Our customers are small steel fabricators and repair shops that cut plate by hand or send it out. We want to offer them a portable CNC flame-cutting machine with its own slatted cutting table.

1. We expect to sell 200 a year.
2. It must cut any outline within a field of at least 900 x 1,100 mm on the table, true to 1 mm. Both directions must traverse at 4 m/min.
3. The table must carry 3,500 N of plate, with the plate lying 650 to 800 mm above the floor. Its top may be no more than 1.7 m square. Whatever the flame wears away must lift out without tools.
4. Plates arrive by crane. With the machine parked, nothing of it may reach more than 10 mm in over the table's edge.
5. Two people must be able to move the machine to another site. Without its table it may weigh 60 kg at most, and no piece may be longer than 2.25 m.
6. It comes with a bought oxy-fuel machine torch with a 30 mm barrel. It must also take plasma torches with a 35 mm barrel, carry 2 kg beside the torch's own weight, and start an outside plasma source.
7. Torch height must be power-driven over at least 90 mm. Edges along the machine's length must take a weld bevel of up to 37.5 degrees, either way, set by hand.
8. Supply hoses follow EN 560: oxygen G1/4 right-hand at 7 bar, propane G3/8 left-hand at 1 bar. A leak in the gas lines must not collect in any housing with electrics.
9. The supply is 220 V single phase, and the machine may draw 180 W.
10. The stop button must halt all motion and put out the flame. A power cut must put out the flame too.
11. It works daily indoors among slag, scale and radiant heat.

The designer's answer:

**One arm or a bridge**

The crane and the 60 kg limit settle the layout. A bridge on two rails would be stiffer, but a rail with its shafts and rack comes to about 20 kg. A second one takes my 50 kg estimate to 70. So I use one rail along the left edge, a carriage on it, and an arm over the plate.

The arm could be fixed, with the torch running along it, but then its traverse motor would ride above the flame beside the lifter's. I let the whole boom slide through the carriage instead, so both traverse drives stay in the housing. The price is a tail that sweeps about 1.3 m out to the left when the boom is drawn in. It could crush someone against a wall, so 500 mm must stay free all round its sweep, the gap that ISO 13854 sets for a body. The manual must show this space. A sign on the left wall, just above the boom, warns of hands caught between its hose fittings and the housing. At full reach 55 mm is left there and a hand needs 100, so a guard must be added.

To clear the table, the 430 mm carriage must park wholly in front of it. The rail therefore overhangs the front by 480 mm, and the parked carriage ends about 42 mm short of the table. From there it travels 1,560 mm. The two stop dogs under it, 420 mm over their outer sides, and two 10 mm buffers take the rest of a 2,000 mm rail. The torch then covers 950 x 1,256 mm of the table and misses the last 244 mm at the back. Reaching that strip would need 2,256 mm of rail with its end plates, just over the length limit, and the field asked for does not need it.

**Keeping a cantilever on its rail**

At full reach, the head with its 2 kg payload and the boom's own weight pull about 84 N m over the right-hand rollers. The 18 kg carriage answers with about 17. Plain wheels would tip, so four grooved rollers grip 10 mm hardened shafts in the rail's flanks. Two sit on eccentric bushes and take out the play. Acetal wipers scrape the shafts ahead of the rollers.

Rail and boom are 6063 extrusions. 400 m of rail a year justifies a die, and one profile gives solid flanks for the shafts, screw bosses and rack rib. The same rail section in steel would weigh 42 kg instead of 14. After anodising, the shafts go into milled seats and the lips are rolled over them.

The boom is 44 x 40 mm with EI of 13e9 N mm². I estimate 2.4 mm of sag at full reach with its own torch. The payload adds 20 N x 1,090² x 1,318 / (3 x 13e9) = 0.8 mm, and twist in the rail perhaps 1 to 2 mm. A deeper boom would sag less but weigh more at the end of the arm. For now the operator must trim the height; the buyer has yet to say whether that will do or height control must be added.

**Drives, and what a jammed torch does**

The rail axis moves about 31 kg. At 1 m/s² that is 31 N, and I allow 100 N for wipers, rollers and hoses. A NEMA 23 stepper gives 0.67 N m running. Straight onto a 20-tooth, module 1 pinion that is only 67 N. Through a 5:1 planetary reducer at 90% it is 300 N, and 4 m/min needs just 318 motor rpm. Both axes use the same drive.

Backlash would show at every corner of a cut. Each reducer therefore sits on a hinged plate, and a spring holds the pinion in mesh. The spring gives about 139 N on a 70 mm lever against 42 mm, or 232 N at the teeth. The motor's 560 N peak parts them with 560 x tan 20° = 204 N, so the rail's stay closed. The boom drive's own weight, about 18 N, also pulls it out of mesh, which leaves only 10 N to spare there. A spring varies by more than that, so its screw must be set tighter.

That 560 N is also my crash load. With the nozzle caught at full reach and the rail drive pushing:
- the boom sees 560 x 1,090 / 9,600 mm³ = 64 MPa;
- the boom roller nearest the torch takes 560 x 1,318 / 228 = 3,240 N, and up to 560 x 209 / 40 = 2,930 N along its axis, because the lowered nozzle hangs 209 mm below the boom's middle;
- the bracket that hangs the lifter, a 12 mm 6061 angle with 395 mm³ left at its upper screw holes, sees 560 x 164 / 395 = 233 MPa with the nozzle 55 mm above the plate, but 560 x 219 / 395 = 310 MPa with it right down, which is past its yield.

If the boom drive does the pushing, the tilt clamp sees 560 x 0.109 = 61 N m. I estimate that it holds about 10, so the torch turns and must be set plumb again.

**Height and bevel**

A 24 V gearmotor turns a Tr10 x 3 screw. At 0.12 N m and 40% efficiency it lifts 100 N, against about 32 N of slider, torch and payload. A screw this inefficient does not run back, so no brake is needed. The slider runs on two 8 mm rods over 105 mm, with a limit switch and a stop pin at each end. Stainless covers face the flame.

The holder is bored for 35 mm torches, and a split sleeve reduces it to the 30 mm barrel. It tilts 45 degrees each way on a clamped pin. For steep bevels the barrel slides down in its sleeve.

**Gas past a housing full of electrics**

The boom passes through the carriage, so the gas does too. Loose hoses above the boom would have to follow its whole stroke over the hot plate. I run two stainless tubes inside the boom, each in its own duct. The ducts vent downward 4.5 mm from the tail. A stroke of 1,000 mm would bring these vents within about half a millimetre of the housing's wiper, and a leak could enter there. The outer stop therefore halts the boom 50 mm sooner, which keeps the vents about 50 mm outside and leaves 1,000 - 50 = 950 mm of field.

Brass blocks close both ends. At the tip, three normally shut solenoid valves switch fuel, preheat oxygen and cutting oxygen, each followed by a flashback arrestor. The stop button cuts the 24 V to drives, lifter and valves, so the flame goes out. A power cut does the same.

**Table**

Eight slats and eight cross strips of 5 mm steel interlock and lie loose on a welded angle frame. They are laser-cut and left bare, because the torch eats them. If the slats alone carried the load, each would see 437 N x 1,480 / 8 over the 630 mm³ left at a slot, or 128 MPa. A frame side would see 1,750 x 1,494 / 8 / 3,050 = 107 MPa. Both are S235. The legs are folded 3 mm sheet, bolted on.

**Housing, wiring, assembly**

A 12 mm aluminium base plate carries rollers, drives and electrics, and serves as the earth bar. Walls and hood are folded 1.5 mm steel, which suits 200 a year and stands sparks. Supply and stepper drivers sit on a tray above the boom.

A cable hangs in a loop from the carriage to the boom's tail, and two leads run on inside the boom. The torch hoses arch over the lifter with slack for its stroke.

The carriage runs onto the open rail, then the end plates close it. The boom goes in tail first, followed by its stops and the inlet block. Drives, electrics and hood come next, and the lifter and torch last. For service, ten screws free the hood, and the controller comes off from the front on long leads.

**What holds and what doesn't**

1. Volume: met; nothing needs more than an extrusion die.
2. Field: met, 950 x 1,256 mm. Speed: met on paper. Truth to 1 mm: not shown; the sag tips the loaded boom by about 0.004 rad, which alone moves the nozzle 209 x 0.004 = 0.8 mm. The controller must correct for that before the test.
3. Table: load met by calculation; plate at 727 mm; top 1,517 mm over the bolt heads, without the rail's brackets; slats and strips lift out.
4. Clear for the crane: met; the carriage parks about 42 mm in front of the table, and one rail shaft overlaps the left edge by 3 mm.
5. Mass: about 50 kg estimated, and 6 more for the rail's brackets, to be weighed. Longest piece: met, 2,012 mm with its end plates.
6. Torches: met. Plasma start: met, by a relay contact on a two-pin socket. Payload: met, with the sag above.
7. Height: met, 102 mm under power between the limit switches. Bevel: met, 45 degrees.
8. Hose threads: met, G1/4 right-hand and G3/8 left-hand. Leak path: vented outside, about 50 mm from the housing at full reach; to be tested.
9. Power: 6.2 A x 24 V = 149 W leaves 31 W for losses; to be tested.
10. Stop and power cut: met by the circuit.
11. Slag and heat: wipers, gasket and covers are in place; to be tested. The hood has no vents, as they would let in iron dust and mats would choke them without a fan; the housing runs warmer for it. If all 5.1 A x 24 V = 122 W inside and the 31 W of losses turn to heat, the air behind 0.5 m² of skin at 5.5 W/m²K runs 56 K above the room; the true losses must be worked out, and a heat sink added if needed. Some dust still slips in under the boom and could bridge mains terminals. The supply's terminals therefore lie under an insulating cover, and the wires meet inlet, switch and filter in fully insulated receptacles.

Weak spots remain. There is no automatic height control, although the boom sags by several millimetres. There are no encoders or home switches, so a lost step spoils the part and zero is set on the work. In a crash with the torch down the lifter's bracket bends, so it must be made thicker, and the rollers' combined load wants checking against the maker's ratings, then a trial. Some thin wires at the limit switches bend tighter than three diameters and must be rerouted.

Of the tests still to be done, these four hold up its release:
1. Weigh the machine.
2. Test for leaks at full reach.
3. Measure the housing's heat at full load.
4. Measure cut parts and the mains draw.

design.py (build123d, millimetres) builds the pieces and their assembly, and ends with product, the parts list, where each made piece names the folder of its shop programs. Its other words: bodies: what moves as one, the first standing still; joins: how the copies of a body hold; joints: a tree, each at 0 in the pose drawn; stops: copies that meet at the end of a range; couples: gears, screws, belts and cables; followers: pushed along until they touch; springs: their two ends; cables: drawn only; order: each copy with the way it comes from, and how far; show: about six seconds of the product at work; carries: the load of its use; yearly: how many are made in a year; spec: the ratings, loads, sizes and flows of such a product; drives: what moves each axis; tools: tool points with their payload. Part 1 of 4:

FILE: design.py
"""Portable CNC cutting machine on its slat table, with the oxy-fuel torch."""

from math import acos, atan2, cos, degrees, hypot, pi, radians, sin, tan

from build123d import *


# ---------------------------------------------------------------- threads and stock drills
PITCH = {2: 0.4, 3: 0.5, 4: 0.7, 5: 0.8, 6: 1, 8: 1.25}
CORE = {2: 1.6, 3: 2.5, 4: 3.3, 5: 4.2, 6: 5, 8: 6.8}
CLEAR = {3: 3.4, 4: 4.5, 5: 5.5, 6: 6.6, 8: 9}
SINK = {4: 9, 5: 11.2}  # ISO 10642 heads
WASHER = {4: (4.3, 9, 0.8), 5: (5.3, 10, 1), 6: (6.4, 12, 1.6), 8: (8.4, 16, 1.6)}
TOOTHED_WASHER = {3: (3.2, 6, 0.4), 4: (4.3, 8, 0.5)}  # DIN 6798 A, on earth lugs and under screws that clamp only thin sheet
CLINCH_HOLE = {3: 4.2, 4: 5.4}
LEAD_IN, SLIP, PRESS = 0.5, 0.02, 0.03  # SLIP comes off a shaft that slides into a reamed hole; PRESS is a bush's interference in its seat
PIN_D, PIN_L, PIN_HOLE = 4, 12, 3.98  # stop pins: ISO 2338 m6, pressed in

# ---------------------------------------------------------------- table
TABLE, TABLE_H = 1500, 700
LEG_T, LEG_TOP, LEG_FOOT = 3, 110, 32
ANGLE, ANGLE_T = 50, 5
FRAME_L, FRAME_Z = TABLE - 2 * LEG_T, TABLE_H - ANGLE
LEG_BOLTS = [(35, 686), (90, 670)]  # from the corner, above the floor
GRID_T, GRID_H, GRID_L, GRID_PLAY, GRID_RAMP = 5, 55, 1480, 1, 30
GRID_Z = FRAME_Z + ANGLE_T
STRIP_PITCH, SLAT_PITCH = 167, 170
STRIP_XS = [185 + k * STRIP_PITCH for k in range(8)]
SLAT_YS = [TABLE / 2 + (k - 3.5) * SLAT_PITCH for k in range(8)]
TOOTH_H, TOOTH_BASE, TOOTH_TOP, TOOTH_AT = 17, 94, 60, 52
PLATE, PLATE_AT = (700, 1250, 6), (120, 143)
BRACKET_T, BRACKET_REACH, BRACKET_DROP, BRACKET_NOSE = 5, 215, 157, 45
BRACKET_POST, BRACKET_INSET, BRACKET_BEND = 109, 8, 7.5
BRACKET_YS = [BRACKET_INSET, TABLE - BRACKET_INSET - BRACKET_POST]
SHELF_BOLTS, LEVELLING, RIB_INSET = [28, 81], 3, 3

# ---------------------------------------------------------------- rail (x across, y from its near end)
RAIL_X, RAIL_Y, RAIL_Z = -100, -480, 812
RAIL_L, RAIL_W, RAIL_H, RAIL_WALL = 2000, 200, 36, 4
TROUGH_W, TROUGH_Z, TROUGH_FLOOR = 90, 19, 6
RAIL_BOSS_X, RAIL_BOSS = 72, (14, 13)
RAIL_END_T, RAIL_END_Z, RAIL_END_DEPTH = 6, 7, 13
SHAFT_D, SHAFT_SUNK, RAIL_SHAFT_Z = 10, 2, 27
MODULE, PINION_TEETH, BACKLASH = 1, 20, 0.05  # BACKLASH comes off the pinion's teeth; the spring closes it, flank on flank
PITCH_R, TOOTH_PITCH = MODULE * PINION_TEETH / 2, pi * MODULE
RAIL_RACK, RAIL_RACK_TEETH, RAIL_RACK_AT = 15, 520, (-35, 140)
RAIL_RACK_L = RAIL_RACK_TEETH * TOOTH_PITCH
RAIL_RACK_SCREWS, RAIL_RACK_HOLE = [17 + 200 * k for k in range(9)], 6.3
RACK_RIB_W, RACK_RIB_Z, RACK_RIB_DEPTH = 11.5, 30, 11  # the teeth overhang their rib, so that slag falls past them into the trough
BUFFER_D, BUFFER_H, BUFFER_X, BUFFER_Z = 15, 10, 22, 28

# ---------------------------------------------------------------- carriage (origin: middle of the base plate's top)
CAR_Y, CAR_Z = 340, 872
CAR_W, CAR_L, CAR_H, BASE_T = 290, 430, 200, 12
FRONT_H, SLOPE, BACK_R, SKIN = 95, 30, 25, 1.5
SLOPE_RUN = (CAR_H - FRONT_H) / tan(radians(SLOPE))
ROLLER_D, ROLLER_W, ROLLER_BORE, ROLLER_REACH = 35, 16, 12, 20.65  # LFR5201-10 track roller
BUSH_D, BUSH_H, THROW, BUSH_HOLE, BUSH_FLATS = 20, 13, 0.75, 8.1, (17, 8)
CAP_D, CAP_T, CAP_HOLE = 16, 4, 8.2
ROLLER_X, ROLLER_Y = RAIL_W / 2 - SHAFT_SUNK + ROLLER_REACH, 182
SHAFT_DROP = CAR_Z - RAIL_Z - RAIL_SHAFT_Z
DOG_D, DOG_H, DOG_Y, DOG_THREAD = 14, 26, 203, 15
WIPER, WIPER_AT, WIPER_SCREWS, WIPER_HEADS = (30, 10, 32), (RAIL_W / 2 + 1, 208), [9, 23], (7.5, 5)
FLANGE, FLANGE_HOLE = 18, 11
WALL_SCREWS = [-140, 0, 140]
HOOD_FRONT, HOOD_TOP, HOOD_BACK = [55], [10, 160], [45, 150]
SIGN, SIGN_Z = (50, 50, 0.5), 125  # on the left wall, above the boom's window
PANEL, PANEL_CASE, PANEL_SCREWS = (282, 192, 4), (250, 166, 38), (268, 140)
PANEL_GASKET, PANEL_LIFT = (288, 200, 1.5), 1.25  # the bezel squeezes the gasket by a sixth
SCREEN, SCREEN_AT, SCREEN_RIM = (116, 88), (-39, 12), 9
USB, USB_AT = (6, 13, 10), (-118, 0)  # mouth for a USB-A plug
KEYPAD, KEYPAD_AT, F_KEYS, F_KEYS_AT = (78, 112), (81, 13), (136, 22), (-45, -64)
KNOB_AT, START_AT = (106, -62), (72, -62)
INLET_AT, MAINS_SWITCH_AT, STOP_AT = (-45, 40), (-45, 88), (-115, 72)  # left wall
BOOM_SOCKET_AT, ARC_SOCKET_AT, WALL_EARTH_AT, INLET_SCREWS = (-5, 78), (-5, 40), (-85, 26), 36
PILLAR_H, PILLARS = 100, [(x, y) for x in (-110, 110) for y in (16, 200)]
TRAY_W, TRAY_YS, TRAY_T, TRAY_LIP, KEY_HOLE = 250, (5, 211), 2, 14, 10
SUPPLY, SUPPLY_AT, SUPPLY_SCREWS = (159, 97, 30), (0, 157), 78
DRIVER, DRIVER_ATS, DRIVER_SCREWS = (118, 76, 34), [(-62, 64), (62, 64)], 112
FILTER_AT, FILTER_SCREWS, HOOD_EARTH_AT = (-80, -95), 54, (-105, CAR_L / 2, 140)
EARTH_ATS, LUG_T, LUG_L = [(-115 + 15 * k, -12) for k in range(4)], 0.8, 14  # one screw a wire: inlet, wall, supply, hood
BOARD, BOARD_AT, BOARD_SCREWS, SPACER_H = (100, 100, 1.6), (72, -145), (90, 90), 8
BOARD_PLUGS = {"J1": (-31, 44), "J2": (-18, 44), "J3": (-5, 44), "J4": (15, 44), "J5": (34.5, 44), "J6": (-22, -44)}

# ---------------------------------------------------------------- boom (origin: middle of its tail end)
BOOM_X, BOOM_Y, BOOM_Z = -865, 447, 942
BOOM_L, BOOM_W, BOOM_H = 1410, 44, 40  # with its shafts EI is 13e9 N mm2: the head sinks 2.4 mm at full reach, the rack's help not counted
CABLE_WAY, LOWER_VOID = (-7, 13, 5.5, 15), (1.5, 12.5, -14, -5.5)  # y and z, from and to
CABLE_Y, CABLE_Z, SOLID_Y = 3, 10, 17
DUCT_D, DUCT_YS, DUCT_VENT, DUCT_VENT_X = 6.6, (-2, 9), 3, 4.5  # fuel, oxygen; the vents lie in the end of the tail that never enters the housing
BOOM_END_SCREWS, BOOM_END_DEPTH = (2 * SOLID_Y, 22), 10
BOOM_RACK, BOOM_RACK_TEETH, BOOM_RACK_AT, RACK_SUNK, RACK_PLAY = 12, 338, (200, -11), 5, 0.4
BOOM_RACK_L, BOOM_RACK_Z = BOOM_RACK_TEETH * TOOTH_PITCH, RACK_SUNK - BOOM_H / 2
BOOM_RACK_SCREWS, BOOM_RACK_DEPTH = [26 + 202 * k for k in range(6)], 6.2
BOOM_IN, BOOM_OUT = 385, 565  # drawn right in, the torch stays a finger's width clear of the carriage at full tilt; right out, the ducts' vents stay about 50 outside the housing
SLEEVE_D, SLEEVE_H, BOOM_STOP_DEPTH, HEAD_DEPTH = 10, 10, 7.3, 9.5
GLAND_X, GLAND_THREAD, SOCKET_THREAD = 1347, 12, 16
BOOM_CY, BOOM_CZ = BOOM_Y - CAR_Y, BOOM_Z - CAR_Z
BOOM_ROLLER_Y = BOOM_W / 2 - SHAFT_SUNK + ROLLER_REACH
SADDLE_X, SADDLE_T, SADDLE_L, SADDLE_BOLT, SADDLE_DOWEL = 114, 24, 116, 22, 46
SADDLE_H, SADDLE_NOTCH = BOOM_CZ - ROLLER_W / 2 - BUSH_H, (BOOM_RACK + 6, BOOM_CZ + BOOM_RACK_Z - BOOM_RACK - 3)  # width, floor
SADDLE_RELIEF = (BOOM_W + 6, 3)  # under the boom
DOWEL_HOLE, DOWEL_SLIP_HOLE, DOWEL_WIDE_HOLE = 5.98, 6.02, 6.2  # ISO 2338 dowels of 6 mm: pressed into the base; one locates the saddle, one clocks it
BOOM_STOP_XS = [RAIL_X - BOOM_X + s * (SADDLE_X + (SADDLE_T + SLEEVE_D) / 2) + go for s, go in ((-1, -BOOM_OUT), (1, BOOM_IN))]
WINDOW, WINDOW_DROP, SEAL_T = (60, 60), 6, 3

# ---------------------------------------------------------------- rack drive, used twice (origin: pinion axis under the swing plate, rack toward +y)
NEMA, NEMA_HOLES, NEMA_PILOT = 57, 47.14, 38.1  # NEMA 23 face
REDUCER_L, MOTOR_L, REDUCER_RATIO, DRIVE_SHAFT, SUN_SCREW_Z = 53, 56, 5, 10, 43
SWING_T, SWING_HEAD, SWING_TAIL, SWING_EDGE, PIVOT_D = 4, 60, 124, -6, 8
SHOULDER_D, SHOULDER_L, SWING_PLAY = PIVOT_D - 0.04, 5.1, 0.1  # DIN 923 M6 x 5, h9
SHIM_D, SHIM_T = 14, SHOULDER_L - SWING_T - SWING_PLAY  # DIN 988 rings; the plate varies by 0.2 each way, so each pack is made up to its plate, 0.7 to 1.3 thick, and leaves 0.05 to 0.15 of play
PIVOT, GUIDE, SWING_BACK, SWING_SPARE = (-42, PITCH_R), (-78, 5), 3, 0.8
TAB_X, TAB_Y, TAB_W, TAB_H, ROD_Z = -112, 26, 24, 30, 20
SPRING_D, SPRING_WIRE, SPRING_FITTED, SPRING_FREE, SPRING_COILS = 12, 1.8, 24, 32.5, 6
BLOCK, BLOCK_Y, BLOCK_SCREWS = (32, 14, 27), -17, 20
HUB_D, HUB_L, FACE_W = 17, 15, 12  # the hub lies under the teeth's roots, so that the hob runs out over it
KEY_W, KEY_TO, PINION_HOLE = 3, 6.4, 30
PINION_L = HUB_L + FACE_W
RAIL_DRIVE_AT = (RAIL_RACK_AT[0] + RAIL_RACK - MODULE + PITCH_R, -40)
BOOM_DRIVE_AT = (64, BOOM_CY + BOOM_RACK_AT[1] - PINION_L + FACE_W / 2, BOOM_CZ + BOOM_RACK_Z - BOOM_RACK + MODULE - PITCH_R)
STAND_T, STAND_H, STAND_FOOT, STAND_XS = 8, 64, 40, (-132, 30)
STAND_BOLTS = [(x, 26) for x in (-115, -65, -20)]

# ---------------------------------------------------------------- gas line (a block's origin: middle of the boom's end)
PORT, WIDE_PORT, PLUG_PORT, PORT_DEPTH, PORT_FLOOR, STUB_L = 10, 12, 8, 6.5, 8.5, 5  # M10, M12 and M8, all of 1 mm pitch
SEALS = {PLUG_PORT: (11.5, 1), PORT: (13.5, 1), WIDE_PORT: (15.5, 1.5)}  # DIN 7603 rings: outside, thickness
TUBE_D, TUBE_WALL, TUBE_SOCKET, TUBE_FLOAT = 6, 0.5, (6.1, 7), 0.5
TUBE_TAPER = (0.3, 1)  # lead-in for the O-rings, to ISO 3601-2: depth, length
RING_CORD, RING_SEAT = 1.5, (8.4, 2.4)  # O-ring 6 x 1.5, squeezed by a fifth
GAS_T, GAS_H, GAS_BACK, GAS_HEADS = 26, 34, 62, (7.5, 4.5)
SOLENOID_YS = [DUCT_YS[0] + 26 * k for k in range(3)]  # fuel, preheat oxygen, cutting oxygen
CHAMBER_DEPTH, NOSE_BORE, COIL_D, COIL_ZS = 11, (6, 15.5), 22, (8, 36)  # a cartridge valve's cavity and coil
OUTLET_X, OUTLET_PORTS, GALLERY_X = 17, [WIDE_PORT, PORT, PORT], 7.5
PASSAGE, MAIN_PASSAGE, GALLERY, CABLE_HOLE = 3, 4, 5, 9
OXYGEN_THREAD, FUEL_THREAD, GAS_PITCH = (13.16, 10), (16.66, 12), 1.337  # EN 560 hose connections, G1/4 right-hand and G3/8 left-hand: diameter, length
ARRESTOR_L, NIPPLE_L, HOSE_D, INLET_HEX_Z = 50, 28, 11, 8

# ---------------------------------------------------------------- torch lifter (origin: screw axis under the foot); it stands behind the torch
LIFT_X, LIFT_Y, LIFT_Z = 512, 367, 847
LIFT_W, LIFT_H, LIFT_FRONT, LIFT_BACK, BACK_T, END_T = 28, 185, 25, 32, 12, 8
LIFT_REAR = LIFT_BACK + BACK_T
ROD_D, ROD_Y, ROD_SEAT, ROD_BUSH = 8, 15.5, 5, (10, 10)  # sintered bushes E7 / r7, which come oversize for an H7 seat
SLIDER, SLIDER_Z, STRIKER = (22, 46, 50), 98, (31, 6)  # the torch hangs 75 off the screw, on bushes that span 50
TONGUE_T, TONGUE_R, NOSE_W, NOSE_KEY, COUPLING_POCKET = 13.5, 6.5, 14, 2.5, (15.5, 18)
LIFT_DOWN, LIFT_UP = 55, 50  # with the barrel slid 38 down its sleeve, the tip stands 5 over a 6 mm plate for a 45 degree bevel
SCREW_D, SCREW_LEAD, SCREW_NUT, JOURNAL, BEARING_SEAT, BEARING_W, BEARING_LIP = 10, 3, (16, 24), 6, 12.99, 5, 10.5
RETAINER, RETAINER_HOLE, RETAINER_X, CLIP = (26, 18, 2.5), 11.2, 10, (4, 9, 0.7)  # CLIP: DIN 6799 size 4
COUPLING_D, COUPLING_L, COUPLING_Z = 14, 20, 156.5
GEARMOTOR_D, GEARMOTOR_PILOT, GEARMOTOR_PCD = 28, 16, 22
LIFT_END_SCREWS, LIFT_END_DEPTH, LIFT_MOUNT_X, LIFT_MOUNT_ZS = 18, 9, 8, [77, 105]
COVER_T, COVER_SCREW_Y, COVER_DEPTH, COVER_REAR, COVER_SHADE, COVER_SLOT_Y = 1, -16, 6, 41.5, 19, -7.5
LIFT_SOCKET_Z, LEAD_HOLE, LEAD_HOLE_Z, LEAD_BUSH_L, WIRE_GROOVE, WIRE_GROOVE_Z = 137, 5.5, 169, 8, 3, 18
LIMIT_HOLES, LIMIT_DEPTH, LIMIT_THREAD, LIMIT_REACH = 6.5, 5.8, 5.5, 6.6
LIMIT_PRESS, LIMIT_STROKE = 1.8, 2.1  # the switches open at 0.5, the slider coasts 0.8 further, and only then come the pins
LIMIT_ZS = [SLIDER_Z + go + s * (STRIKER[1] / 2 + LIMIT_REACH - LIMIT_PRESS) for s, go in ((-1, -LIFT_DOWN), (1, LIFT_UP))]
LIFT_STOPS, LIFT_PIN_SEAT = [(9, SLIDER_Z + go + s * (STRIKER[1] + PIN_D) / 2) for s, go in ((-1, -LIFT_DOWN), (1, LIFT_UP))], 8
ARM, ARM_X, ARM_Y, ARM_SCREWS, ARM_SLOT = (28, 14, 98), 27, -27, 36, NOSE_W + 0.15  # ARM_Y: its back
TILT_DROP, TILT_D, TILT_SEAT, TILT_HEAD, SLIT = 48, 16, 12, (20, 2), 1.5
ARM_PINCH, TILT_RANGE, TILT_STOP_R, TRACK_W, TRACK_DEPTH = 17, 45, 13, 4.4, 3.5
TRACK_HALF = TILT_RANGE - degrees((TRACK_W - PIN_D) / 2 / TILT_STOP_R)
HEAD_LEG, HEAD_T, HEAD_W, HEAD_BOLTS, HEAD_CHANNEL = 60, 12, 36, 24, (LIFT_W + 0.1, 2)

# ---------------------------------------------------------------- torch (origin: where the tilt axis meets the barrel's)
HOLDER_D, HOLDER_H, HOLDER_BACK, HOLDER_LUG, HOLDER_PINCH, HOLDER_SPOT = 47, 36, (26, 29.5), (18, 37), 29, 13
HOLDER_BORE, PIN_SEAT = 35.15, 9  # for 35 mm (1-3/8 inch) machine torches, flame or plasma
BARREL_D, BARREL_ZS = 30, (-26, 58)
LINER_D, LINER_BORE, LINER_FLANGE, LINER_SLIT = HOLDER_BORE - 0.05, BARREL_D + 0.05, (39, 2), 3  # the sleeve that reduces it to this barrel
BODY_D, BODY_BOSS, BODY_TOP, VALVE_Z, PORT_INSET = 34, 18, 85, 69, 9
PORT_WAYS, BODY_SIDES = [(1, 0), (-1, 0), (0, -1)], [24, 24, 30]  # preheat oxygen, fuel, cutting oxygen; the unions stand 26 apart or more, for a spanner
VALVE_THREAD, VALVE_SEAT, VALVE_BORE, MIX_X = 8, 11.5, 2.5, 6
HEAD_D, SEAT_Z, NUT_THREAD, NUT_FLATS, NUT_H = 22, -77, 20, 24, 17  # M20 x 1.5 nut
NUT_HOLE, NUT_FLOOR, NUT_THREAD_L = 13.5, 3, 11
NOZZLE_L, NOZZLE_FLANGE = 32, (17.5, 4)
CONE_R, CONE_H, CONE_ANGLE, CONE_GROOVE = 6, 10, 15, (2.5, 6.5)  # the nozzle's seat

UP, DOWN, LEFT, RIGHT, FRONT, BACK = (0, 0, 1), (0, 0, -1), (-1, 0, 0), (1, 0, 0), (0, -1, 0), (0, 1, 0)
ON, UNDER = (Align.CENTER, Align.CENTER, Align.MIN), (Align.CENTER, Align.CENTER, Align.MAX)
BOTH = (-1, 1)


# ================================================================ features
def at(point, normal=UP, x_dir=None):
    return Location(Plane(point, x_dir=x_dir, z_dir=normal))


def on(points, normal=UP):
    return Locations(*[at(p, normal) for p in points])


def corners(w, h):
    return [(sx * w / 2, sy * h / 2) for sx in BOTH for sy in BOTH]


def bore(d, depth):
    Cylinder(d / 2, depth, align=UNDER, mode=Mode.SUBTRACT)


def sink(d, mouth):
    """A 90 degree countersink or lead-in on a hole of d."""
    Cone(d / 2, mouth / 2, (mouth - d) / 2, align=UNDER, mode=Mode.SUBTRACT)


def seat(d, depth):
    bore(d, depth)
    sink(d, d + 2 * LEAD_IN)


def tapped(m, depth):
    """A blind thread over its tap drill."""
    bore(m, depth)
    bore(CORE[m], depth + 2.5 * PITCH[m])


def port(m, floor=PORT_FLOOR, depth=PORT_DEPTH):
    """A port of 1 mm pitch, with a flat floor."""
    bore(m, depth)
    bore(m - 1, floor)


def span(x0, x1, y0, y1, z0, z1, mode=Mode.ADD):
    with Locations((x0, y0, z0)):
        Box(x1 - x0, y1 - y0, z1 - z0, align=Align.MIN, mode=mode)


def patch(x0, x1, y0, y1, mode=Mode.ADD):
    with Locations((min(x0, x1), min(y0, y1))):
        Rectangle(abs(x1 - x0), abs(y1 - y0), align=Align.MIN, mode=mode)


def outline(points, mode=Mode.ADD):
    area = sum(a[0] * b[1] - a[1] * b[0] for a, b in zip(points, points[1:] + points[:1]))
    Polygon(*(points if area > 0 else points[::-1]), align=None, mode=mode)


def nearest(sketch, *points):
    return [sketch.vertices().sort_by_distance((*p, 0))[0] for p in points]


def fold(middle, inward, way, length, leg, t, r=None):
    """A square bend of inside radius r (t, if none is given) and its flange. middle lies on the outer corner line; the sheet runs inward from it, the flange along way."""
    outer = t + (r or t)
    with BuildSketch(Plane(middle, x_dir=inward, z_dir=Vector(inward).cross(Vector(way)))) as section:
        with Locations((outer, outer)):
            Circle(outer)
            Circle(outer - t, mode=Mode.SUBTRACT)
        patch(0, outer, 0, outer, Mode.INTERSECT)
        patch(0, t, outer, leg)
    extrude(section.sketch, length / 2, both=True)


def turned(points, mode=Mode.ADD):
    """Revolves a half section of (radius, z) about z."""
    with BuildSketch(Plane.XZ) as section:
        outline(points)
    revolve(section.sketch, Axis.Z, mode=mode)


def hexagon(flats, z0, z1, mode=Mode.ADD):
    with BuildSketch(Plane.XY.offset(z0)) as section:
        RegularPolygon(flats / 2, 6, major_radius=False)
    extrude(section.sketch, z1 - z0, mode=mode)


def rod(d, z0, z1, mode=Mode.ADD):
    with Locations((0, 0, z0)):
        Cylinder(d / 2, z1 - z0, align=ON, mode=mode)


def slab(w, h, r, z0, z1, centre=(0, 0), mode=Mode.ADD):
    with BuildSketch(Plane.XY.offset(z0)) as section:
        with Locations(centre):
            RectangleRounded(w, h, r)
    extrude(section.sketch, z1 - z0, mode=mode)


def shaft_seats(width, z):
    """A milled slot in each flank of a profile, with its lips rolled in round the shaft."""
    x, r = width / 2 - SHAFT_SUNK, SHAFT_D / 2
    for s in BOTH:
        patch(s * (x - r), s * x, z - r, z + r, Mode.SUBTRACT)
        with Locations((s * x, z)):
            Circle(r, mode=Mode.SUBTRACT)


# ================================================================ frames of the sub-assemblies
RAIL = Pos(RAIL_X, RAIL_Y, RAIL_Z)
CAR = Pos(RAIL_X, CAR_Y, CAR_Z)
BOOM = Pos(BOOM_X, BOOM_Y, BOOM_Z)
LIFT = Pos(LIFT_X, LIFT_Y, LIFT_Z)
SLIDE = LIFT * Pos(0, 0, SLIDER_Z)
TILT = SLIDE * Pos(ARM_X, ARM_Y - ARM[1], -TILT_DROP)
TORCH = TILT * Pos(0, -HOLDER_BACK[1], 0)
HEAD = Pos(LIFT_X, BOOM_Y, BOOM_Z + BOOM_H / 2)
GAS = BOOM * Pos(BOOM_L, 0, 0)
RAIL_DRIVE = at((*RAIL_DRIVE_AT, 0), UP, BACK)  # on the carriage
BOOM_DRIVE = at(BOOM_DRIVE_AT, FRONT, RIGHT)
CONSOLE = Pos(0, (SLOPE_RUN - CAR_L) / 2, (FRONT_H + CAR_H) / 2) * Rot(SLOPE, 0, 0)
LEFT_WALL = at((-CAR_W / 2, 0, 0), RIGHT, BACK)
RIGHT_WALL = at((CAR_W / 2, 0, 0), RIGHT, BACK)
BLOCK_HOLES = [(TAB_X + s * BLOCK_SCREWS / 2, BLOCK_Y) for s in BOTH]


def point(frame, x=0, y=0, z=0):
    return tuple((frame * Pos(x, y, z)).position)


# ================================================================ table
FRAME_HOLES = [(s * (TABLE / 2 - u), 0, z - FRAME_Z) for s in BOTH for u, z in LEG_BOLTS]


def make_frame_side():
    """Angle 50 x 50 x 5, mitred; the heel is nipped off to clear the leg's bend."""
    half = FRAME_L / 2
    with BuildPart() as side:
        with BuildSketch(Plane.YZ):
            patch(0, ANGLE, 0, ANGLE_T)
            patch(0, ANGLE_T, 0, ANGLE)
        extrude(amount=half - LEG_T, both=True)
        with BuildSketch():
            outline([(-half, 0), (half, 0), (half - ANGLE, ANGLE), (ANGLE - half, ANGLE)])
        extrude(amount=ANGLE, mode=Mode.INTERSECT)
        with on(FRAME_HOLES, FRONT):
            bore(CLEAR[8], ANGLE_T)
    return side.part


def make_leg():
    with BuildPart() as leg:
        fold((0, 0, TABLE_H / 2), RIGHT, BACK, TABLE_H, 2 * LEG_T + 1, LEG_T)
        for plane, way in ((Plane.XZ, -1), (Plane.YZ, 1)):
            with BuildSketch(plane):
                outline([(2 * LEG_T, 0), (LEG_FOOT, 0), (LEG_TOP, TABLE_H), (2 * LEG_T, TABLE_H)])
                with Locations(*LEG_BOLTS):
                    Circle(CLEAR[8] / 2, mode=Mode.SUBTRACT)
            extrude(amount=way * LEG_T)
    return leg.part


def make_rail_bracket():
    """Gusset with a post that bolts to the leg and a shelf under the rail. The slots level the rail by 3 mm each way."""
    t, edge, clear = BRACKET_T, BRACKET_T + BRACKET_BEND, 2 * BRACKET_T + BRACKET_BEND
    low, high = (z - RAIL_Z for z in sorted(z for _, z in LEG_BOLTS))
    with BuildPart() as bracket:
        with BuildSketch(Plane.XZ):
            outline([(-edge, -edge), (-BRACKET_REACH, -edge), (-BRACKET_REACH, -BRACKET_NOSE), (-edge - t, -BRACKET_DROP), (-edge, -BRACKET_DROP)])
            with Locations((-edge, -edge)):
                Rectangle(2 * t, 2 * t, mode=Mode.SUBTRACT)  # corner relief
        extrude(amount=-t)
        fold((0, 0, -(BRACKET_DROP + clear) / 2), LEFT, BACK, BRACKET_DROP - clear, BRACKET_POST, t, BRACKET_BEND)
        span(-t, 0, clear, BRACKET_POST, -clear, -1)
        fold((-(BRACKET_REACH + clear) / 2, 0, 0), DOWN, BACK, BRACKET_REACH - clear, BRACKET_POST, t, BRACKET_BEND)
        with BuildSketch(Plane.YZ):
            with Locations(*[(u - BRACKET_INSET, (low + high) / 2) for u, _ in LEG_BOLTS]):
                SlotCenterToCenter(high - low + 2 * LEVELLING, CLEAR[8], rotation=90)
        extrude(amount=-t, mode=Mode.SUBTRACT)
        with on([(RAIL_X + s * RAIL_BOSS_X, y, 0) for s in BOTH for y in SHELF_BOLTS]):
            bore(CLEAR[6], t)
    return bracket.part


def make_bracket_rib():
    """Second gusset, welded behind the first, so that either bolt has one beside it"""
    t, cope = BRACKET_T, 2 * BRACKET_T + BRACKET_BEND
    with BuildPart() as rib:
        with BuildSketch():
            outline([(-t, -cope), (-cope, -t), (-BRACKET_REACH, -t), (-BRACKET_REACH, -BRACKET_NOSE), (-cope, -BRACKET_DROP), (-t, -BRACKET_DROP)])
        extrude(amount=t)
    return rib.part


def grid_strip():
    """A strip on edge, its ends sloping down to the frame's rim."""
    x0, x1, rim = (TABLE - GRID_L) / 2, (TABLE + GRID_L) / 2, TABLE_H - GRID_Z
    outline([(x0, 0), (x1, 0), (x1, rim), (x1 - GRID_RAMP, GRID_H), (x0 + GRID_RAMP, GRID_H), (x0, rim)])


def make_slat():
    """Runs along x and carries the plate on its teeth; slotted from below to half depth, so that it also bears on the cross strips."""
    with BuildPart() as slat:
        with BuildSketch():
            grid_strip()
            for x in (x + TOOTH_AT for x in STRIP_XS):
                outline([(x - TOOTH_BASE / 2, GRID_H), (x + TOOTH_BASE / 2, GRID_H), (x + TOOTH_TOP / 2, GRID_H + TOOTH_H), (x - TOOTH_TOP / 2, GRID_H + TOOTH_H)])
            with Locations(*[(x, 0) for x in STRIP_XS]):
                Rectangle(GRID_T + GRID_PLAY, GRID_H, mode=Mode.SUBTRACT)
        extrude(amount=GRID_T)
    return slat.part


def make_cross_strip():
    """Runs along y; slotted from above."""
    with BuildPart() as strip:
        with BuildSketch():
            grid_strip()
            with Locations(*[(y, GRID_H) for y in SLAT_YS]):
                Rectangle(GRID_T + GRID_PLAY, GRID_H, mode=Mode.SUBTRACT)
        extrude(amount=GRID_T)
    return strip.part


def make_work_plate():
    with BuildPart() as plate:
        Box(*PLATE, align=Align.MIN)
    return plate.part


# ================================================================ rail
def make_rail():
    half, w, shaft_x = RAIL_W / 2, RAIL_WALL, RAIL_W / 2 - SHAFT_SUNK
    with BuildPart() as rail:
        with BuildSketch(Plane.XZ) as section:
            with Locations((0, RAIL_H / 2)):
                RectangleRounded(RAIL_W, RAIL_H, 1.5)
            with Locations((0, TROUGH_Z + RAIL_H / 2)):
                RectangleRounded(TROUGH_W, RAIL_H, 2, mode=Mode.SUBTRACT)
            fillet(nearest(section, *[(s * TROUGH_W / 2, RAIL_H) for s in BOTH]), 1.5)
            rib_xs = (RAIL_RACK_AT[0], RAIL_RACK_AT[0] + RACK_RIB_W)
            patch(*rib_xs, TROUGH_Z, RACK_RIB_Z)
            fillet(nearest(section, *[(x, z) for x in rib_xs for z in (TROUGH_Z, RACK_RIB_Z)]), 1)
            with BuildSketch(mode=Mode.SUBTRACT) as chambers:
                patch(-TROUGH_W / 2, TROUGH_W / 2, w, TROUGH_Z - TROUGH_FLOOR)
                for s in BOTH:
                    patch(s * (TROUGH_W / 2 + w), s * (half - w), w, RAIL_H - w)
                    patch(s * (RAIL_BOSS_X - RAIL_BOSS[0] / 2), s * (RAIL_BOSS_X + RAIL_BOSS[0] / 2), 0, RAIL_BOSS[1], Mode.SUBTRACT)
                    patch(s * (shaft_x - SHAFT_D / 2 - w), s * half, RAIL_SHAFT_Z - SHAFT_D / 2 - w, RAIL_H, Mode.SUBTRACT)
                fillet(chambers.vertices(), 2)
            shaft_seats(RAIL_W, RAIL_SHAFT_Z)
        extrude(amount=-RAIL_L)
        with on(RAIL_RACK_HOLES):
            tapped(5, RACK_RIB_DEPTH)
        with on(RAIL_FOOT_HOLES, DOWN):
            bore(6, RAIL_BOSS[1])
        for y, way in ((0, FRONT), (RAIL_L, BACK)):
            with on([(s * RAIL_BOSS_X, y, RAIL_END_Z) for s in BOTH], way):
                tapped(5, RAIL_END_DEPTH)
    return rail.part


RAIL_RACK_HOLES = [(RAIL_RACK_AT[0] + RAIL_RACK_HOLE, RAIL_RACK_AT[1] + y, RACK_RIB_Z) for y in RAIL_RACK_SCREWS]
RAIL_FOOT_HOLES = [(s * RAIL_BOSS_X, y0 + y - RAIL_Y, 0) for y0 in BRACKET_YS for y in SHELF_BOLTS for s in BOTH]


def track_shaft(length):
    """Its ends are chamfered to lead the rollers on."""
    with BuildPart() as shaft:
        Cylinder(SHAFT_D / 2, length, align=ON)
        chamfer(shaft.edges().filter_by(GeomType.CIRCLE), LEAD_IN)
    return shaft.part


def make_rail_shaft():
    return track_shaft(RAIL_L)


def rack_bar(size, teeth):
    """Square bar along x, its back on z = 0 and its teeth upward."""
    flank, depth = tan(radians(20)), 2.25 * MODULE
    mouth, floor = TOOTH_PITCH / 4 + MODULE * flank, TOOTH_PITCH / 4 - 1.25 * MODULE * flank
    gap = [(mouth, size), (floor, size - depth), (-floor, size - depth), (-mouth, size)]
    side = [(0, 0), (teeth * TOOTH_PITCH, 0), (teeth * TOOTH_PITCH, size), *[((k + 0.5) * TOOTH_PITCH + u, z) for k in reversed(range(teeth)) for u, z in gap], (0, size)]
    extrude(Face(Wire.make_polygon([(x, -size / 2, z) for x, z in side])), size, dir=BACK, clean=False)


def make_rail_rack():
    with BuildPart() as rack:
        rack_bar(RAIL_RACK, RAIL_RACK_TEETH)
        with on([(x, RAIL_RACK / 2, RAIL_RACK_HOLE) for x in RAIL_RACK_SCREWS], BACK):
            bore(CLEAR[5], RAIL_RACK)
            sink(CLEAR[5], SINK[5])
    return rack.part


def make_rail_end():
    with BuildPart() as plate:
        slab(RAIL_W, RAIL_H, 1.5, 0, RAIL_END_T, (0, RAIL_H / 2))
        with on([(s * RAIL_BOSS_X, RAIL_END_Z, RAIL_END_T) for s in BOTH]):
            bore(CLEAR[5], RAIL_END_T)
            sink(CLEAR[5], SINK[5])
        with on([(s * BUFFER_X, BUFFER_Z, RAIL_END_T) for s in BOTH]):  # one plate serves both ends
            bore(4, RAIL_END_T)
    return plate.part


# ================================================================ carriage
RAIL_ROLLERS = [(s * ROLLER_X, y * ROLLER_Y) for s in (1, -1) for y in BOTH]  # the last two are eccentric
BOOM_ROLLERS = [(x * SADDLE_X, BOOM_CY + s * BOOM_ROLLER_Y) for s in BOTH for x in BOTH]
DOGS = [(BUFFER_X, s * DOG_Y) for s in BOTH]
WIPER_HOLES = [(sx * (WIPER_AT[0] + u), sy * WIPER_AT[1]) for sx in BOTH for sy in BOTH for u in WIPER_SCREWS]
WALL_HOLES = [(s * (CAR_W / 2 - FLANGE_HOLE), y) for s in BOTH for y in WALL_SCREWS]
SADDLE_BOLTS = [(x * SADDLE_X, BOOM_CY + s * SADDLE_BOLT) for x in BOTH for s in BOTH]
SADDLE_DOWELS = [(x * SADDLE_X, BOOM_CY + s * SADDLE_DOWEL) for x in BOTH for s in BOTH]
STAND_HOLES = [(BOOM_DRIVE_AT[0] + x, BOOM_DRIVE_AT[1] + y) for x, y in STAND_BOLTS]
BOARD_HOLES = [(BOARD_AT[0] + x, BOARD_AT[1] + y) for x, y in corners(*BOARD_SCREWS)]
FILTER_HOLES = [(FILTER_AT[0], FILTER_AT[1] + s * FILTER_SCREWS / 2) for s in BOTH]
SUPPLY_HOLES = [(SUPPLY_AT[0] + s * SUPPLY_SCREWS / 2, SUPPLY_AT[1]) for s in BOTH]
DRIVER_HOLES = [(x + s * DRIVER_SCREWS / 2, y) for x, y in DRIVER_ATS for s in BOTH]
BASE_THREADS = {
    8: RAIL_ROLLERS,
    6: STAND_HOLES + [point(RAIL_DRIVE, *p)[:2] for p in (PIVOT, GUIDE)],
    5: [point(RAIL_DRIVE, *p)[:2] for p in BLOCK_HOLES],
    4: WIPER_HOLES + PILLARS + FILTER_HOLES + EARTH_ATS,  # the earth screws' seats are masked when the plate is anodised
    3: BOARD_HOLES,
}
BASE_HOLES = {CLEAR[8]: SADDLE_BOLTS, CLEAR[6]: DOGS, CLEAR[4]: WALL_HOLES}


def make_base_plate():
    with BuildPart() as base:
        slab(CAR_W, CAR_L, 2, -BASE_T, 0)
        for d, points in [(PINION_HOLE, [RAIL_DRIVE_AT]), *BASE_THREADS.items(), *BASE_HOLES.items()]:
            with Locations(*points):
                bore(d, BASE_T)
        with Locations(*SADDLE_DOWELS):
            seat(DOWEL_HOLE, BASE_T)
    return base.part


def make_roller_bush():
    """Stands the roller off its plate; the journal ends short of the inner ring, so that the cap clamps it"""
    j, top, c = (ROLLER_BORE - SLIP) / 2, BUSH_H + ROLLER_W - 0.5, LEAD_IN
    with BuildPart() as bush:
        turned([(0, 0), (BUSH_D / 2 - c, 0), (BUSH_D / 2, c), (BUSH_D / 2, BUSH_H - 2), (BUSH_D / 2 - 2, BUSH_H), (j, BUSH_H), (j, top - c), (j - c, top), (0, top)])
        rod(BUSH_HOLE, 0, top, Mode.SUBTRACT)
    return bush.part


def make_eccentric_bush():
    """Turned by its flats to preload the roller, then clamped by the screw"""
    j, top, c = (ROLLER_BORE - SLIP) / 2, BUSH_H + ROLLER_W - 0.5, LEAD_IN
    with BuildPart() as bush:
        turned([(0, 0), (BUSH_D / 2 - c, 0), (BUSH_D / 2, c), (BUSH_D / 2, BUSH_H - 2), (BUSH_D / 2 - 2, BUSH_H), (j, BUSH_H), (j, top - c), (j - c, top), (0, top)])
        for s in BOTH:
            with Locations((0, s * (BUSH_FLATS[0] + BUSH_D) / 2, 0)):
                Box(BUSH_D, BUSH_D, BUSH_FLATS[1], align=ON, mode=Mode.SUBTRACT)
        with on([(-THROW, 0, top)]):
            bore(BUSH_HOLE, top)
    return bush.part


def make_roller_cap():
    """Thick washer that carries the screw's load to the roller's inner ring"""
    r, c = CAP_D / 2, LEAD_IN
    with BuildPart() as cap:
        turned([(0, 0), (r, 0), (r, CAP_T - c), (r - c, CAP_T), (0, CAP_T)])
        rod(CAP_HOLE, 0, CAP_T, Mode.SUBTRACT)
    return cap.part


def make_stop_dog():
    r, c = DOG_D / 2, LEAD_IN
    with BuildPart() as dog:
        turned([(0, 0), (r - c, 0), (r, -c), (r, c - DOG_H), (r - c, -DOG_H), (0, -DOG_H)])
        tapped(6, DOG_THREAD)
    return dog.part


def make_shaft_wiper():
    """Acetal scraper under each corner of the carriage, set against the shaft in its screw holes; x runs outward from the rail's flank."""
    w, t, h = WIPER
    with BuildPart() as wiper:
        with BuildSketch(Plane.XZ):
            patch(0, w, -h, 0)
            with Locations((RAIL_W / 2 - SHAFT_SUNK - WIPER_AT[0], BASE_T - SHAFT_DROP)):
                Circle(SHAFT_D / 2 + SLIP, mode=Mode.SUBTRACT)
        extrude(amount=t / 2, both=True)
        with on([(u, 0, -h) for u in WIPER_SCREWS], DOWN):
            bore(CLEAR[4], h)
            bore(*WIPER_HEADS)
    return wiper.part


def make_saddle():
    """Carries two boom rollers; the rack runs through the notch"""
    rack_y, gap = BOOM_RACK_AT[1], SADDLE_NOTCH[0] / 2
    with BuildPart() as saddle:
        slab(SADDLE_T, SADDLE_L, 2, 0, SADDLE_H)
        span(-SADDLE_T, SADDLE_T, rack_y - gap, rack_y + gap, SADDLE_NOTCH[1], SADDLE_H, Mode.SUBTRACT)
        with Locations((0, 0, SADDLE_H)):
            Box(SADDLE_T, *SADDLE_RELIEF, align=UNDER, mode=Mode.SUBTRACT)
        with on([(0, s * BOOM_ROLLER_Y, SADDLE_H) for s in BOTH]):
            tapped(8, 17)
        with on([(0, s * SADDLE_BOLT, 0) for s in BOTH], DOWN):
            tapped(8, 16)
        with on([(0, -SADDLE_DOWEL, 0)], DOWN):
            seat(DOWEL_SLIP_HOLE, 9)
            bore(5.8, 11)
        with on([(0, SADDLE_DOWEL, 0)], DOWN):
            seat(DOWEL_WIDE_HOLE, 9)
    return saddle.part


def make_drive_bracket():
    """Aluminium angle that holds the boom drive; drawn about the pinion axis, like the swing plate"""
    floor = -BOOM_DRIVE_AT[2]
    with BuildPart() as bracket:
        span(*STAND_XS, floor, floor + STAND_H, -STAND_T, 0)
        span(*STAND_XS, floor, floor + STAND_T, -STAND_FOOT, 0)
        for d, points in ((PINION_HOLE, [(0, 0)]), (6, [PIVOT, GUIDE]), (5, BLOCK_HOLES)):
            with Locations(*points):
                bore(d, STAND_T)
        with on([(x, floor, -y) for x, y in STAND_BOLTS], FRONT):
            bore(CLEAR[6], STAND_T)
    return bracket.part


def make_swing_plate():
    """Carries the reducer and swings about the pivot, which lies on the rack's pitch line. The slot limits the swing out of mesh; inward the teeth do"""
    t, half, back = SWING_T, SWING_HEAD / 2, TAB_Y - 2 * SWING_T
    stroke = (Vector(GUIDE) - Vector(PIVOT)).rotate(Axis.Z, SWING_BACK) + Vector(PIVOT) - Vector(GUIDE)
    with BuildPart() as plate:
        with BuildSketch() as flat:
            outline([(half, -half), (half, half), (-half, half), (GUIDE[0], back), (-SWING_TAIL, back), (-SWING_TAIL, SWING_EDGE), (GUIDE[0], SWING_EDGE), (-half, -half)])
            fillet(nearest(flat, (half, half), (half, -half), (-half, half), (-half, -half), (-SWING_TAIL, SWING_EDGE)), 4)
            Circle((NEMA_PILOT + 0.3) / 2, mode=Mode.SUBTRACT)
            with Locations(Vector(GUIDE) + stroke / 2 - stroke.normalized() * SWING_SPARE / 2):
                SlotOverall(SHOULDER_D + stroke.length + SWING_SPARE, PIVOT_D + 0.6, rotation=Vector(1, 0).get_signed_angle(stroke, Vector(UP)), mode=Mode.SUBTRACT)
        extrude(amount=t)
        fold((TAB_X, TAB_Y, 0), FRONT, UP, TAB_W, TAB_H, t)
        with on([(TAB_X, TAB_Y, ROD_Z)], BACK):
            bore(8, t)
        with on([(*PIVOT, 0)], DOWN):
            seat(PIVOT_D, t)
        with on([(*p, 0) for p in corners(NEMA_HOLES, NEMA_HOLES)], DOWN):
            bore(CLEAR[4], t)
            sink(CLEAR[4], SINK[4])
    return plate.part


def make_spring_block():
    """Anchors the screw that loads the mesh spring"""
    with BuildPart() as block:
        slab(*BLOCK[:2], 2, 0, BLOCK[2])
        with on([(s * BLOCK_SCREWS / 2, 0, BLOCK[2]) for s in BOTH]):
            bore(CLEAR[5], BLOCK[2])
        with on([(0, BLOCK[1] / 2, ROD_Z)], BACK):
            bore(6, BLOCK[1])
    return block.part


def make_mesh_spring():
    with BuildPart() as spring:
        rod(SPRING_D, 0, SPRING_FITTED)
        rod(SPRING_D - 2 * SPRING_WIRE, 0, SPRING_FITTED, Mode.SUBTRACT)
    return spring.part


def make_pinion():
    """Hub at z = 0; the teeth lie wholly on the reducer's shaft, their middle 25 from its face"""
    base, root, tip = PITCH_R * cos(radians(20)), PITCH_R - 1.25 * MODULE, PITCH_R + MODULE
    involute = lambda r: tan(acos(base / r)) - acos(base / r)
    half = lambda r: (TOOTH_PITCH - 2 * BACKLASH) / (4 * PITCH_R) + involute(PITCH_R) - involute(max(r, base))
    polar = lambda r, a: (r * cos(a), r * sin(a))
    radii, step, c = [base + (tip - base) * k / 4 for k in range(5)], 2 * pi / PINION_TEETH, LEAD_IN
    with BuildPart() as pinion:
        turned([(0, 0), (HUB_D / 2 - c, 0), (HUB_D / 2, -c), (HUB_D / 2, -HUB_L), (0, -HUB_L)])
        with BuildSketch(Plane.XY.offset(-PINION_L)):
            with BuildLine():
                for a in (k * step for k in range(PINION_TEETH)):
                    for s in BOTH:
                        Line(polar(root, a + s * half(root)), polar(base, a + s * half(base)))
                        Spline(*[polar(r, a + s * half(r)) for r in radii])
                    ThreePointArc(polar(tip, a - half(tip)), polar(tip, a), polar(tip, a + half(tip)))
                    ThreePointArc(polar(root, a + half(root)), polar(root, a + step / 2), polar(root, a + step - half(root)))
            make_face()
        extrude(amount=FACE_W)
        seat(DRIVE_SHAFT, PINION_L)
        span(0, KEY_TO, -KEY_W / 2, KEY_W / 2, -PINION_L, 0, Mode.SUBTRACT)
        with on([(0, HUB_D / 2, -HUB_L / 2)], BACK):
            bore(4, HUB_D / 2)
    return pinion.part


def housing_profile(inset):
    """The carriage seen from the side, so far inside the hood's outer face."""
    y, knee = CAR_L / 2 - inset, FRONT_H - inset * tan(radians((90 - SLOPE) / 2))
    crest = (SLOPE_RUN - CAR_L / 2 + inset * tan(radians(SLOPE / 2)), CAR_H - inset)
    with BuildSketch() as profile:
        outline([(-y, 0), (y, 0), (y, crest[1]), crest, (-y, knee)])
        fillet(nearest(profile, (-y, knee), crest), 2 * SKIN - inset)
        fillet(nearest(profile, (y, crest[1])), BACK_R - inset)
    return profile.sketch


WALL_Y, WALL_Z = CAR_L / 2 - SKIN, CAR_H - SKIN
WALL_FLANGES = [  # middle, inward, length, clinch nuts
    ((0, 0), (0, 1), 380, [(y, 0) for y in WALL_SCREWS]),
    ((-WALL_Y, 55), (1, 0), 60, [(-WALL_Y, z) for z in HOOD_FRONT]),
    ((80, WALL_Z), (0, -1), 200, [(y, WALL_Z) for y in HOOD_TOP]),
    ((WALL_Y, 95), (-1, 0), 140, [(WALL_Y, z) for z in HOOD_BACK]),
    (point(CONSOLE, z=-SKIN)[1:], (sin(radians(SLOPE)), -cos(radians(SLOPE))), 110, []),  # the console lies on this one and passes a hand's push into it
]


def side_wall():
    """Outer face on z = 0, flanges toward +z; x runs along the rail and y up."""
    with BuildPart() as wall:
        with BuildSketch():
            add(housing_profile(SKIN))
            for middle, inward, length, _ in WALL_FLANGES:
                with Locations(Location(middle, degrees(atan2(-inward[0], inward[1])))):
                    Rectangle(length, 4 * SKIN, mode=Mode.SUBTRACT)
                    with Locations(*[(s * (length + 2) / 2, 0) for s in BOTH]):
                        SlotOverall(8 * SKIN, 2, rotation=90, mode=Mode.SUBTRACT)  # bend reliefs
            with Locations((BOOM_CY, BOOM_CZ - WINDOW_DROP)):
                RectangleRounded(*WINDOW, 4, mode=Mode.SUBTRACT)
        extrude(amount=SKIN)
        for middle, inward, length, nuts in WALL_FLANGES:
            fold((*middle, 0), (*inward, 0), UP, length, FLANGE, SKIN)
            for p in nuts:
                with on([(*p, FLANGE_HOLE)], (-inward[0], -inward[1], 0)):
                    bore(CLINCH_HOLE[4], SKIN)
    return wall.part


def make_right_wall():
    with BuildPart() as wall:
        add(mirror(side_wall(), Plane.XY, mode=Mode.PRIVATE))
    return wall.part


def make_left_wall():
    """Also carries the inlet, switches and sockets"""
    with BuildPart() as wall:
        add(side_wall())
        with BuildSketch():
            with Locations(INLET_AT):
                RectangleRounded(27.5, 31.5, 1)  # IEC 60320 C14 with fuse drawer
                with GridLocations(INLET_SCREWS, 0, 2, 1):
                    Circle(CLINCH_HOLE[3] / 2)
            with Locations(MAINS_SWITCH_AT):
                Rectangle(19.2, 12.9)
            with Locations(STOP_AT):
                Circle(22.3 / 2)
            with Locations(BOOM_SOCKET_AT, ARC_SOCKET_AT):
                Circle(16.2 / 2)
            with Locations(WALL_EARTH_AT):
                Circle(CLEAR[4] / 2)  # masked when the wall is coated
        extrude(amount=SKIN, mode=Mode.SUBTRACT)
    return wall.part


HOOD_X = CAR_W / 2 - FLANGE_HOLE
HOOD_HOLES = {
    FRONT: [(s * HOOD_X, -CAR_L / 2, z) for s in BOTH for z in HOOD_FRONT],
    UP: [(s * HOOD_X, y, CAR_H) for s in BOTH for y in HOOD_TOP],
    BACK: [(s * HOOD_X, CAR_L / 2, z) for s in BOTH for z in HOOD_BACK],
}


def make_hood():
    """Front, console, top and back in one sheet."""
    with BuildPart() as hood:
        with BuildSketch(Plane.YZ):
            add(housing_profile(0))
            add(housing_profile(SKIN), mode=Mode.SUBTRACT)
        extrude(amount=CAR_W / 2, both=True)
        for way, points in HOOD_HOLES.items():
            with on(points, way):
                bore(CLEAR[4], SKIN)
        with on([HOOD_EARTH_AT], BACK):
            bore(CLEAR[4], SKIN)  # masked when the hood is coated
        with BuildSketch(Plane(CONSOLE)):
            RectangleRounded(PANEL_CASE[0] + 2, PANEL_CASE[1] + 2, 3)
            with GridLocations(*PANEL_SCREWS, 2, 2):
                Circle(CLINCH_HOLE[4] / 2)
        extrude(amount=-SKIN, mode=Mode.SUBTRACT)
    return hood.part


def make_panel_gasket():
    """The dark border round the controller; it keeps scale out of the housing."""
    with BuildPart() as gasket:
        with BuildSketch():
            RectangleRounded(*PANEL_GASKET[:2], 8)
            RectangleRounded(PANEL_CASE[0] + 2, PANEL_CASE[1] + 2, 3, mode=Mode.SUBTRACT)
            with GridLocations(*PANEL_SCREWS, 2, 2):
                Circle(CLEAR[4] / 2, mode=Mode.SUBTRACT)
        extrude(amount=PANEL_GASKET[2])
    return gasket.part

def make_boom_wiper():
    """Closes the window; it rubs on boom and shafts, and lets rack and stops pass."""
    with BuildPart() as wiper:
        with BuildSketch():
            with Locations((0, -WINDOW_DROP)):
                RectangleRounded(WINDOW[0] + 20, WINDOW[1] + 20, 5)
            RectangleRounded(BOOM_W, BOOM_H, 1.5, mode=Mode.SUBTRACT)
            with GridLocations(BOOM_W - 2 * SHAFT_SUNK, 0, 2, 1):
                Circle(SHAFT_D / 2, mode=Mode.SUBTRACT)
            for y, w, under in ((BOOM_RACK_AT[1], BOOM_RACK, BOOM_RACK_Z - BOOM_RACK - 1), (SOLID_Y, SLEEVE_D, -BOOM_H / 2 - SLEEVE_H - 4)):
                patch(y - w / 2 - 1, y + w / 2 + 1, under, 2 - BOOM_H / 2, Mode.SUBTRACT)
        extrude(amount=SEAL_T)
    return wiper.part


def make_tray():
    """Bridges the boom and carries supply and drivers; a key reaches the screws of the boom's eccentrics through it"""
    t = TRAY_T
    with BuildPart() as tray:
        span(-TRAY_W / 2, TRAY_W / 2, TRAY_YS[0] + 2 * t, TRAY_YS[1] - 2 * t, -t, 0)
        for y, inward in zip(TRAY_YS, (BACK, FRONT)):
            fold((0, y, 0), inward, DOWN, TRAY_W, TRAY_LIP, t)
        for d, points in ((CLEAR[4], PILLARS), (CLEAR[3], SUPPLY_HOLES), (CLINCH_HOLE[3], DRIVER_HOLES), (KEY_HOLE, BOOM_ROLLERS[2:])):
            with Locations(*points):
                bore(d, t)
    return tray.part


def make_relay_board():
    """Five relays and the stop-switched 24 V distribution"""
    with BuildPart() as board:
        slab(*BOARD[:2], 2, 0, BOARD[2])
        with on([(*p, BOARD[2]) for p in corners(*BOARD_SCREWS)]):
            bore(3.2, BOARD[2])
    return board.part


# ================================================================ boom
HEAD_HOLES = corners(HEAD_BOLTS, 2 * SOLID_Y)
BOOM_RACK_HOLES = [(BOOM_RACK_AT[0] + x, BOOM_RACK_AT[1], BOOM_H / 2) for x in BOOM_RACK_SCREWS]
BOOM_HEAD_HOLES = [(LIFT_X - BOOM_X + x, y, BOOM_H / 2) for x, y in HEAD_HOLES]
BOOM_STOP_HOLES = [(x, SOLID_Y, -BOOM_H / 2) for x in BOOM_STOP_XS]
DUCT_VENTS = [(DUCT_VENT_X, y, -BOOM_H / 2) for y in DUCT_YS]
GLAND_HOLE, BOOM_WALL = (GLAND_X, CABLE_Y, BOOM_H / 2), BOOM_H / 2 - CABLE_WAY[3]
TAIL_SCREWS = corners(*BOOM_END_SCREWS)
TIP_SCREWS = TAIL_SCREWS[:3]  # an outlet takes the place of the fourth


def make_boom():
    """The cables and the two gas tubes run through it, each gas in a vented duct of its own."""
    groove = (BOOM_RACK + RACK_PLAY) / 2
    with BuildPart() as boom:
        with BuildSketch(Plane.YZ):
            RectangleRounded(BOOM_W, BOOM_H, 1.5)
            patch(BOOM_RACK_AT[1] - groove, BOOM_RACK_AT[1] + groove, -BOOM_H, BOOM_RACK_Z, Mode.SUBTRACT)
            with BuildSketch(mode=Mode.SUBTRACT) as voids:
                patch(*CABLE_WAY)
                patch(*LOWER_VOID)
                fillet(voids.vertices(), 1.5)
                with Locations(*[(y, 0) for y in DUCT_YS]):
                    Circle(DUCT_D / 2)
            shaft_seats(BOOM_W, 0)
        extrude(amount=BOOM_L)
        with on(BOOM_RACK_HOLES):
            bore(CLEAR[4], BOOM_H)
            sink(CLEAR[4], SINK[4])
        with on(BOOM_HEAD_HOLES):
            tapped(4, HEAD_DEPTH)
        with on([GLAND_HOLE]):
            bore(GLAND_THREAD, BOOM_WALL)  # M12 x 1.5 gland
        with on(BOOM_STOP_HOLES, DOWN):
            tapped(5, BOOM_STOP_DEPTH)
        with on(DUCT_VENTS, DOWN):
            bore(DUCT_VENT, BOOM_H / 2)
        for x, way, points in ((0, LEFT, TAIL_SCREWS), (BOOM_L, RIGHT, TIP_SCREWS)):
            with on([(x, *p) for p in points], way):
                tapped(4, BOOM_END_DEPTH)
    return boom.part


def make_boom_shaft():
    return track_shaft(BOOM_L)


def make_boom_rack():
    with BuildPart() as rack:
        rack_bar(BOOM_RACK, BOOM_RACK_TEETH)
        with on([(x, 0, 0) for x in BOOM_RACK_SCREWS], DOWN):
            tapped(4, BOOM_RACK_DEPTH)
    return rack.part


HEAD_FACE, HEAD_FLOOR = LIFT_Y + LIFT_REAR - HEAD_CHANNEL[1] - BOOM_Y, BOOM_Z + BOOM_H / 2 - LIFT_Z
BRACKET_LIFT_HOLES = [(s * LIFT_MOUNT_X, HEAD_FACE + HEAD_T, z - HEAD_FLOOR) for s in BOTH for z in LIFT_MOUNT_ZS]
